**Kick-off memo: removable liner for the 200 mm plasma etch chamber**

The service group needs a removable cylindrical liner that hangs in the chamber between the plasma and the chamber wall, under the clamped lid. It takes the polymer and erosion that now reach the chamber body, and is swapped for a clean one at each wet clean. We expect 300 a year. Works cost: at most 1,500 euros each.

**Fixed by the chamber** (mm; depths from the rim; angles counter-clockwise seen from below, wafer slit at 90°)
- Bore 362. Rim O-ring on mean diameter 371.5. Eight M8 threads on circle 390, first at 22.5°. Guide pin 6 on circle 408 at −58°. Dowel 8 on circle 390 at 118°.
- Above the rim is a well 400 square. Lid clamps and hinge stand on its diagonals, 74 wide, from 193 off the axis outward.
- The lid is flat underneath and rests on the liner, at most 12.5 above the rim. Its O-ring (AS568-279) and 2.4 spiral RF gasket must ride on the liner and stay there when the lid opens.
- Slit 222 × 32 with round ends, centre 75 down. Window opposite, same level.

**Targets**
- Cover at least 210 of wall depth; reach no deeper than 260.
- Keep 290 clear for the plasma, and 270 at the lid for the gas plate.
- Wafer opening: edges within 1.5 of the slit's. Window: 30 clear view.
- Fits one way only. With the screws out, one gloved person lifts it out without tools: 14 kg at most.
- Carries the air load on the lid at full vacuum, and passes the tool's leak test.
- Returns 1,500 W of RF to lid and body.
- With 200 W of plasma heat, the free end is at most 15 K above the rim end. Wall temperature 20 to 80 °C.
- Lasts 100 RF hours in fluorocarbon, oxygen and argon plasma, then can be cleaned and used again.

## Design

## What loads the liner

The liner is open to the chamber on both sides, so no pressure acts across its wall. Only the part between rim and lid separates vacuum from air. Air presses over the rim O-ring's circle: π/4 × 0.3715² × 101,325 = 11 kN. All of it passes through that part into the rim.

The other loads are heat and growth. From 20 to 80 °C, aluminium 360 mm across grows 360 × 23.4e-6 × 60 = 0.5 mm.

## One body or two

The form is a sleeve with a flange. The flange stops metal to metal on the rim, which sets the height of the wafer slot and sight port.

| Choice | Taken | Set aside, and why |
|---|---|---|
| Sleeve and flange | one piece | bolted or welded: a joint in the RF path that can trap gas |
| Blank | rolled ring | solid round: 102 kg at 444 × 244, against 55 kg with a 300 hole |
| Surface | hard anodising | sprayed ceramic: one more costly step on every liner |
| Flange outline | square with notches | round: it must reach radius 208 to enclose the pin hole, so 416 across in a 400 well |
| Angle setting | loose hole and radial slot | two close holes: they bind as the liner grows |
| Lid grooves | dovetail | straight-sided: ring and gasket can leave with the lid |

The cost aim decides the blank and the surface. At 300 a year, dies don't pay, and castings are too porous for vacuum and anodising.

## How thick the sleeve must be

The sleeve leads the plasma's heat to the flange. With a 16 mm wall its section is 0.0172 m². For heat spread evenly over 233 mm of length, the rise is 200 × 0.233 / (2 × 167 × 0.0172) = 8 K. Behind the wafer slot the heat has to go round, which adds 4 to 5 K. That makes about 13 K against the allowed 15.

An 8 mm wall gives 16 K before the slot is counted. A 20 mm wall takes the mass past 14 kg. At 16 mm the liner weighs 12.0 kg and the bore is 328 mm.

The outside is turned to 359.88 mm, because the oxide adds about 0.025 mm a side. That leaves 1.0 mm of radial gap in the chamber. If the liner sits 0.5 mm off centre, as its screw holes allow, and is 60 K hotter than the chamber, 0.25 mm remains. Tolerances are not in that sum: the screw holes' can take 0.2 mm, and ISO 2768-K lets the sleeve lean 0.6 mm over its length. It needs a tighter squareness tolerance, or a smaller diameter, before release.

## A flange between clamps and well

The guide pin stands 199 mm out along one diagonal and the clamps begin at 193, so a flange that encloses the pin must be notched there. It is 380 mm across flats, 430 across its blunt corners, with four notches 81 wide. The notch floors lie at radius 190. This leaves 3 mm to the clamps' inner faces, 3.5 mm to their sides, 2 mm at the rounded notch corners and 10 mm to each wall of the well. The eight tips that remain take the screws. They lie flat on the rim, so hands lift the liner from inside, under a lip 14 mm wide.

The flange is 11 mm thick. Counterbores 5.5 deep sink low M8 heads (5 mm high) under the lid and leave 5.5 mm below them. A standard 8 mm head would leave less than 3 mm.

For bending, suppose the whole 11 kN crosses from the sleeve root at radius 180 to the screw circle through only half the circumference, 565 mm. The thinnest complete ring, between gasket groove and root, is 9 mm: 11,000 × 15 / (565 × 9² / 6) = 22 MPa. 6061-T6 yields at about 240 MPa. Outside the seal land about 11,000 mm² bears on the rim, at 1 MPa.

## Two seals and an RF return

**Rim side.** A fine-turned land, 366 to 377 mm, meets the rim's O-ring. Land and tips are bare and in one plane, so they also return the RF to the body. The oxide ends in a relief 0.3 mm deep inside the land, where it can't hold the flange off the rim. A run-out groove 0.5 mm wide borders the land outside.

**Lid side.** The dovetail groove has a mean diameter of 335 mm and is 2.65 deep, or 2.675 with the lid face's oxide. Squeeze on the 3.53 cord is (3.53 − 2.675) / 3.53 = 24%. After rounding, the throat is 3.27 mm, narrower than the cord.

An inward lip with a 300 mm opening gives the groove metal on its inner side. It also has room for a pick-out notch, 2.4 mm deep so that it stays above the sealing floor. A vent 0.3 mm deep runs from the notch to the bore and lets out gas trapped beside the ring.

The RF gasket sits outside the O-ring, away from the etch gas. Its groove is 1.8 mm deep and squeezes it by 0.6 mm. Straight sides would leave nothing to hold the spiral when the lid opens, so this groove is a dovetail too. After rounding, its throat is 2.12 mm, which is 0.28 mm narrower than the spiral. Under the lid the spiral spreads to about 2.9 mm; the groove is that wide at half its depth, and wider below.

## One way in, and free to grow

The guide pin enters an 8 mm hole with 1 mm of play all round. The dowel enters a slot 8.2 wide and 10 long, pointing at the axis. The slot sets the angle to about 0.1 mm at its radius and lets the hot liner grow 195 × 23.4e-6 × 60 = 0.27 mm. In the three other positions that the square well would allow, the flange lands on the pins.

## Openings for wafer and light

The slot is cut 222.12 × 32.12 mm, which leaves room for oxide. Its round ends let a 25 mm cutter pass. The port is 33 mm. Oxide cracks on sharp corners, so both openings are rounded R1 toward the plasma and broken 0.5 mm outside.

## Making it

| Piece | Material | Process | What the process asks |
|---|---|---|---|
| Liner | aluminium 6061-T6, hard anodised | turned from a rolled ring, milled in three set-ups, coated | a wall stiff enough to chuck; notch corners R6; broken edges |
| Rack plug | aluminium 6061-T6, bare | turned, outer face skimmed | a lead-in for pressing |

Stress relief comes between rough and finish turning, because so much metal leaves the ring. Seal faces, the tips' rim side, grooves, screw seats and flange edge are masked before coating.

A 4 H7 hole in the front edge of the flange locates the new liner on the anodising rack, on the air side of both seals. Afterwards the plug closes it for good, so that it holds no rinse water. Its fit is 0.007 to 0.031 mm tight.

No bought parts go into the liner. O-rings, gasket, screws and pins are the chamber's.

## Order of assembly

At the factory: machine, mask, anodise, press in the plug, measure, wash and bag. On the tool: fit the rim O-ring, lower the liner over both pins, tighten the screws crosswise, press the lid O-ring and RF gasket into their grooves, close the lid, pump down and leak-test.

## Check against the brief

| Target | Verdict |
|---|---|
| Cover 210, reach 260 at most | met: 233 mm |
| Clear 290, and 270 at the lid | met: 328 and 300 mm |
| Lid at most 12.5 above the rim | met: 11 mm |
| Well and clamps | met: 10 mm of room, and 2 mm at the notch corners |
| Slot edges within 1.5 of the slit's | met: about 1.3 mm at worst, from screw play 0.5, tolerances 0.6 and growth 0.2 |
| 30 clear view | met: 33 mm port, with room for the play |
| Fits one way only | met: in the other three positions the flange lands on the pins |
| Lifts out by hand, 14 kg | mass met: 12.0 kg; the grip under the lip is to be tested |
| Air load on the lid | met: 22 MPa by hand estimate, against a yield of about 240 |
| Lid seal and gasket stay on the liner | to be tested: the throats hold the gasket by 0.28 mm and a thin cord by under 0.2 mm |
| Free end at most 15 K warmer | to be tested: 13 K estimated |
| Wall at 20 to 80 °C | not shown: tolerances can use up the 0.25 mm of play left when hot. With 13 K along the sleeve, its free end passes 80 °C once the rim is above 67 °C; the buyer must say how hot the rim gets |
| RF return, leak test, 100 RF hours, reuse after cleaning | to be tested |
| 1,500 euros | not costed; served by ring blank and hard anodising, but quotes must confirm it before release |

**Weak spots that stay open**
- The pin hole leaves only 1.4 mm of metal to the notch. The loose fit keeps load off it, but a careless drop onto the pin could dent it. Narrower notches would thicken it, at the cost of room beside the clamps; this is to be settled with the buyer.
- Bare metal inside the rim O-ring, and in the vented lid groove, meets stray etch gas. Both places need inspection at each clean, and the 100-hour test must show whether the oxide has to reach further.
- At the flats and notch floors only 0.5 mm of flat face remains outside the run-out groove, so the tips do most of the bearing. The RF test must include the stretches between them.
- Most of the ring still becomes chips, which the costing must include.

design.py (build123d, millimetres) builds the pieces and their assembly, and ends with product, the parts list, where each made piece names the folder of its shop programs. Its other words: bodies: what moves as one, the first standing still; joins: how the copies of a body hold; order: each copy with the way it comes from, and how far; part_of: the larger machine; carries: the load of its use; yearly: how many are made in a year; spec: the ratings, loads, sizes and flows of such a product; tolerances: datums, sizes and fits that matter, by piece.

FILE: design.py
"""Liner for a 200 mm plasma etch chamber, standing on its lid face. In the chamber it hangs from the flange."""
from math import cos, radians, sin, tan

from build123d import *


# Sleeve
SLEEVE_D = 360  # h9 over the oxide
COAT_ROOM = 0.12  # off the sleeve and onto the slot, for oxide that grows 0.025 a side
WALL = 16
HEIGHT = 244
ROOT_R = 1
RIM_CHAMFER = 1
LIP_D = 300  # the flange runs on inward as a lip
LIP_ROOT_R = 2
BREAK = 0.5  # the oxide cracks on sharp edges
HOLE_BREAK = 0.25

# Flange; notch floors and tips are measured along the diagonals
FLANGE_W = 380
FLANGE_T = 11
ACROSS_TIPS = 430
ACROSS_NOTCHES = 380
NOTCH_W = 81
NOTCH_R = 6
TIP_R = 10
NOSE_R = 1.5

# Fine-turned land for the O-ring (365 x 3.55) in the chamber's rim, between a relief and a run-out groove.
# Land and tips are bare and in one plane: they bear on the rim all round, as the RF return.
LAND_D = 371.5  # mean
LAND_W = 5.5
RELIEF_DEPTH = 0.3  # the oxide ends in the relief, clear of the rim
RUN_OUT_W = 0.5

# Dovetail groove in the lid face for an O-ring AS568-279 (329.79 x 3.53), squeezed 24 %
SEAL_D = 335
SEAL_MOUTH = 2.9  # before its edges are rounded
SEAL_DEPTH = 2.65  # the lid face's oxide adds 0.025
SEAL_FLANK = 30
SEAL_EDGE_R = 0.25
GROOVE_R = 0.4

# Pick-out notch in the dovetail's inner flank, and a vent from it to the bore, too shallow for plasma
VENT_W = 4
VENT_DEPTH = 0.3
PICK_L = 10
PICK_DEPTH = 2.4  # leaves the sealing floor as turned
PICK_END = (SEAL_D - SEAL_MOUTH + VENT_W) / 2

# Dovetail groove outside the seal for a 2.4 spiral RF gasket, its flanks as steep as the seal's
GASKET_D = 356
GASKET_MOUTH = 1.9  # before its edges are rounded; the throat stays narrower than the spiral
GASKET_DEPTH = 1.8
GASKET_EDGE_R = 0.15

# Clearance holes for M8 (ISO 273), two a side
BOLT_CIRCLE = 390
BOLT_COUNT = 8
BOLT_START = 180 / BOLT_COUNT
BOLT_D = 9
CBORE_D, CBORE_DEPTH = 15, 5.5  # low heads (DIN 7984) lie under the lid

# Hole that passes loosely over the chamber's guide pin (ISO 8734, 6 m6), so its thin wall bears nothing
PIN_D = 8
PIN_CIRCLE = 408
PIN_ANGLE = -58
PIN_AT = (PIN_CIRCLE / 2 * cos(radians(PIN_ANGLE)), PIN_CIRCLE / 2 * sin(radians(PIN_ANGLE)))

# Key slot for the chamber's dowel (ISO 8734, 8 m6), radial so that the hot liner can grow.
# Unless the wafer slot faces the slit, the flange lands on the dowel
KEY_W, KEY_L = 8.2, 10
KEY_ANGLE = 118
KEY_PLACE = Rot(0, 0, KEY_ANGLE) * Pos(BOLT_CIRCLE / 2, 0)

# Sight port at the front and wafer slot at the rear, on one level
WAFER_Z = 86
PORT_D = 33
SLOT_W, SLOT_H = 222 + COAT_ROOM, 32 + COAT_ROOM  # in line with the chamber's slit (slit 200 low)
BLEND_R = 1  # their edges toward the plasma

# Plug that shuts for good the hole by which the new liner is racked for anodising
RACK_D = 4
RACK_Z = FLANGE_T / 2
PLUG_L = 6  # it lies flush when it meets the hole's floor
PILOT_D, PILOT_L = 3.8, 0.5  # the hole's end, past the reamer
PLUG_D = RACK_D + 0.025
PLUG_LEAD, PLUG_LEAD_ANGLE = 1.2, 15
PLUG_BREAK = 0.2

SLEEVE_R = (SLEEVE_D - COAT_ROOM) / 2
BORE_R = SLEEVE_D / 2 - WALL
TURNED_D = 444  # the flange before its outline is milled


def corners(sketch, *places):
    """The sketch's vertices at these places."""
    return [sketch.vertices().sort_by_distance(place)[0] for place in places]


def turned_section():
    """Half section of sleeve and flange: x is the radius, y the height."""
    mouth, lip, lip_root = (LIP_D / 2, 0), (LIP_D / 2, FLANGE_T), (BORE_R, FLANGE_T)
    rim_in, rim_out, root = (BORE_R, HEIGHT), (SLEEVE_R, HEIGHT), (SLEEVE_R, FLANGE_T - RELIEF_DEPTH)
    relief = [((LAND_D - LAND_W) / 2, FLANGE_T - depth) for depth in (0, RELIEF_DEPTH)]
    with BuildSketch() as section:
        Polygon(mouth, (TURNED_D / 2, 0), (TURNED_D / 2, FLANGE_T), *relief, root, rim_out, rim_in, lip_root, lip, align=None)
        fillet(corners(section, root), ROOT_R)
        fillet(corners(section, lip_root), LIP_ROOT_R)
        chamfer(corners(section, mouth, lip, rim_in, rim_out), RIM_CHAMFER)

        # Run-out groove, gasket groove and O-ring groove
        with Locations(((LAND_D + LAND_W + RUN_OUT_W) / 2, FLANGE_T)):
            Rectangle(RUN_OUT_W, 2 * RELIEF_DEPTH, mode=Mode.SUBTRACT)
        for mean_d, throat, deep, edge_r in ((GASKET_D, GASKET_MOUTH, GASKET_DEPTH, GASKET_EDGE_R),
                                             (SEAL_D, SEAL_MOUTH, SEAL_DEPTH, SEAL_EDGE_R)):
            undercut = deep * tan(radians(SEAL_FLANK))
            edges = [((mean_d + side * throat) / 2, 0) for side in (-1, 1)]
            floor = [((mean_d + side * throat) / 2 + side * undercut, deep) for side in (1, -1)]
            Polygon(*edges, *floor, align=None, mode=Mode.SUBTRACT)
            fillet(corners(section, *floor), GROOVE_R)
            fillet(corners(section, *edges), edge_r)
    return section.face()


def flange_outline():
    """A square with blunted corners, each notched to clear the lid's hardware."""
    with BuildSketch() as outline:
        Rectangle(FLANGE_W, FLANGE_W)
        Rectangle(ACROSS_TIPS, ACROSS_TIPS, rotation=45, mode=Mode.INTERSECT)
        fillet(outline.vertices(), TIP_R)
        with PolarLocations(ACROSS_TIPS / 2, 4, 45) as notches:
            RectangleRounded(ACROSS_TIPS - ACROSS_NOTCHES, NOTCH_W, NOTCH_R, mode=Mode.SUBTRACT)
        noses = [(notch * Pos(0, side * NOTCH_W / 2)).position for notch in notches.locations for side in (-1, 1)]
        fillet(corners(outline, *noses), NOSE_R)
    return outline.face()


def make_liner():
    section, outline = turned_section(), flange_outline()
    with BuildPart() as liner:
        # Flange plate with the key slot, and a boss for the sleeve, trimmed to the turned form
        extrude(outline, FLANGE_T)
        with BuildSketch(), Locations(KEY_PLACE):
            SlotOverall(KEY_L, KEY_W)
        extrude(amount=FLANGE_T, mode=Mode.SUBTRACT)
        chamfer(liner.edges().filter_by(Plane.XY), BREAK)
        Cylinder(LAND_D / 2, HEIGHT, align=(Align.CENTER, Align.CENTER, Align.MIN))
        revolve(Plane.XZ * section, Axis.Z, mode=Mode.INTERSECT)

        # Screw holes and pin hole, their mouths broken on both faces
        with PolarLocations(BOLT_CIRCLE / 2, BOLT_COUNT, BOLT_START):
            with Locations((0, 0, FLANGE_T)):
                CounterSinkHole(BOLT_D / 2, BOLT_D / 2 + HOLE_BREAK, FLANGE_T, 90)
            with Locations(Rot(180, 0, 0)):
                CounterSinkHole(CBORE_D / 2, CBORE_D / 2 + HOLE_BREAK, CBORE_DEPTH, 90)
        with Locations(Pos(*PIN_AT, FLANGE_T), Pos(*PIN_AT) * Rot(180, 0, 0)):
            CounterSinkHole(PIN_D / 2, PIN_D / 2 + HOLE_BREAK, FLANGE_T, 90)

        # Pick-out notch and vent
        for length, depth in ((PICK_L, PICK_DEPTH), (PICK_END, VENT_DEPTH)):
            with BuildSketch(), Locations((PICK_END - length / 2, 0)):
                SlotOverall(length, VENT_W)
            extrude(amount=depth, mode=Mode.SUBTRACT)

        # Sight port and wafer slot
        with BuildSketch(Plane.XZ), Locations((0, WAFER_Z)):
            Circle(PORT_D / 2)
        extrude(amount=SLEEVE_D, mode=Mode.SUBTRACT)
        with BuildSketch(Plane.XZ), Locations((0, WAFER_Z)):
            SlotOverall(SLOT_W, SLOT_H)
        extrude(amount=-SLEEVE_D, mode=Mode.SUBTRACT)
        bore, skin = liner.faces().sort_by(SortBy.AREA)[-2:]
        chamfer([edge for opening in skin.inner_wires() for edge in opening.edges()], BREAK)
        fillet([edge for opening in bore.inner_wires() for edge in opening.edges()], BLEND_R)

        # Rack hole
        with Locations(Plane.XZ.offset(FLANGE_W / 2) * Pos(0, RACK_Z)):
            CounterBoreHole(PILOT_D / 2, RACK_D / 2, PLUG_L - PILOT_L, PLUG_L)
    return liner.part


def make_rack_plug():
    """Its outer face lies on z = 0."""
    with BuildPart() as plug:
        Cylinder(PLUG_D / 2, PLUG_L - PLUG_LEAD, align=(Align.CENTER, Align.CENTER, Align.MIN))
        extrude(plug.faces().sort_by(Axis.Z)[-1], PLUG_LEAD, taper=PLUG_LEAD_ANGLE)
        chamfer(plug.edges().sort_by(Axis.Z)[0], PLUG_BREAK)
    return plug.part


if __name__ == "__main__":
    assembly = Compound(children=[
        Location((0, 0, 0)) * make_liner(),  # Liner-1
        Location((0, -FLANGE_W / 2, RACK_Z), (-90, 0, 0)) * make_rack_plug(),  # Rack plug-1
    ])

ALLOY = "aluminium 6061-T6"
KEY_FLANKS = [list((KEY_PLACE * Pos(0, side * KEY_W / 2, FLANGE_T / 2)).position) for side in (-1, 1)]

product = {
    "name": "Plasma etch chamber liner",
    "yearly": 300,
    "part_of": "plasma etch chamber for 200 mm wafers",  # lid, O-rings, RF gasket, screws and pins are the chamber's
    "pieces": {
        "Liner": {"folder": "liner", "material": ALLOY, "finish": "#a0968a hard anodised aluminium"},
        "Rack plug": {"folder": "rack_plug", "material": ALLOY, "finish": "aluminium"},
    },
    "bodies": {"liner": ["Liner-1", "Rack plug-1"]},
    "joins": [["Rack plug-1", "Liner-1", "press"]],
    "order": [{"put": ["Liner-1"]}, {"put": ["Rack plug-1"], "from": [0, -1, 0], "travel": 2 * PLUG_L}],
    "carries": [{"on": ["Liner-1"], "newtons": 11000}],  # air on the lid; in the chamber it passes through the flange alone
    "tolerances": {"Liner": {  # as machined, before anodising
        "general": "ISO 2768-mK",
        "datums": [[BOLT_CIRCLE / 4, -SLEEVE_R, 0], [0, -SLEEVE_R, 2 * FLANGE_T], KEY_FLANKS[0]],  # lid face, sleeve, key slot
        "features": [
            {"at": [0, -SLEEVE_R, 2 * FLANGE_T], "size": "js8"},  # ends within h9 under 50 to 75 um of oxide
            *({"at": [*tuple(place.position)[:2], FLANGE_T - 2], "d": BOLT_D, "size": "H12", "position": 0.3}
              for place in PolarLocations(BOLT_CIRCLE / 2, BOLT_COUNT, BOLT_START)),
            {"at": [*PIN_AT, FLANGE_T / 2], "size": "H12", "position": 0.3},
            *({"at": flank, "place": 0.05} for flank in KEY_FLANKS),
            {"at": [0, (PLUG_L - FLANGE_W) / 2, RACK_Z], "size": "H7"},
            {"at": [LAND_D / 2, 0, FLANGE_T], "place": 0.05, "ra": 0.8},  # land and tips, faced in one pass
            {"at": [0, (SEAL_D + GASKET_D) / 4, 0], "place": 0.03},  # the lid's stop
            {"at": [0, SEAL_D / 2, SEAL_DEPTH], "place": 0.03, "ra": 0.8},  # 20 to 28 % squeeze on a cord of 3.43 to 3.63
            {"at": [0, GASKET_D / 2, GASKET_DEPTH], "place": 0.05},
        ],
    }, "Rack plug": {"features": [{"at": [PLUG_D / 2, 0, PLUG_L / 2], "size": "js7"}]}},
    "spec": {
        "size": [FLANGE_W, FLANGE_W, HEIGHT],
        "grams": 12000,
        "wafer": 200,
        "mates": [["Liner-1", "slit 200 low", [0, SLEEVE_R, WAFER_Z], [0, 1, 0]],  # the slit's width and height only: round ends, no seal face
                  ["Liner-1", f"PCD {BOLT_CIRCLE}", [0, 0, FLANGE_T], [0, 0, 1]]],
        "vacuum": ["Liner-1"],  # only the flange parts vacuum from air
        "mbar": 0.01,  # lowest process pressure
        "wetted": ["Liner-1"],
        "meets": ["CF4", "CHF3", "Ar", "O2 plasma"],
        "range_c": [20, 80],
        "celsius": [20, 80],
        "bake_c": 80,
        "watts": 200,  # plasma heat that the sleeve leads to the flange
    },
}
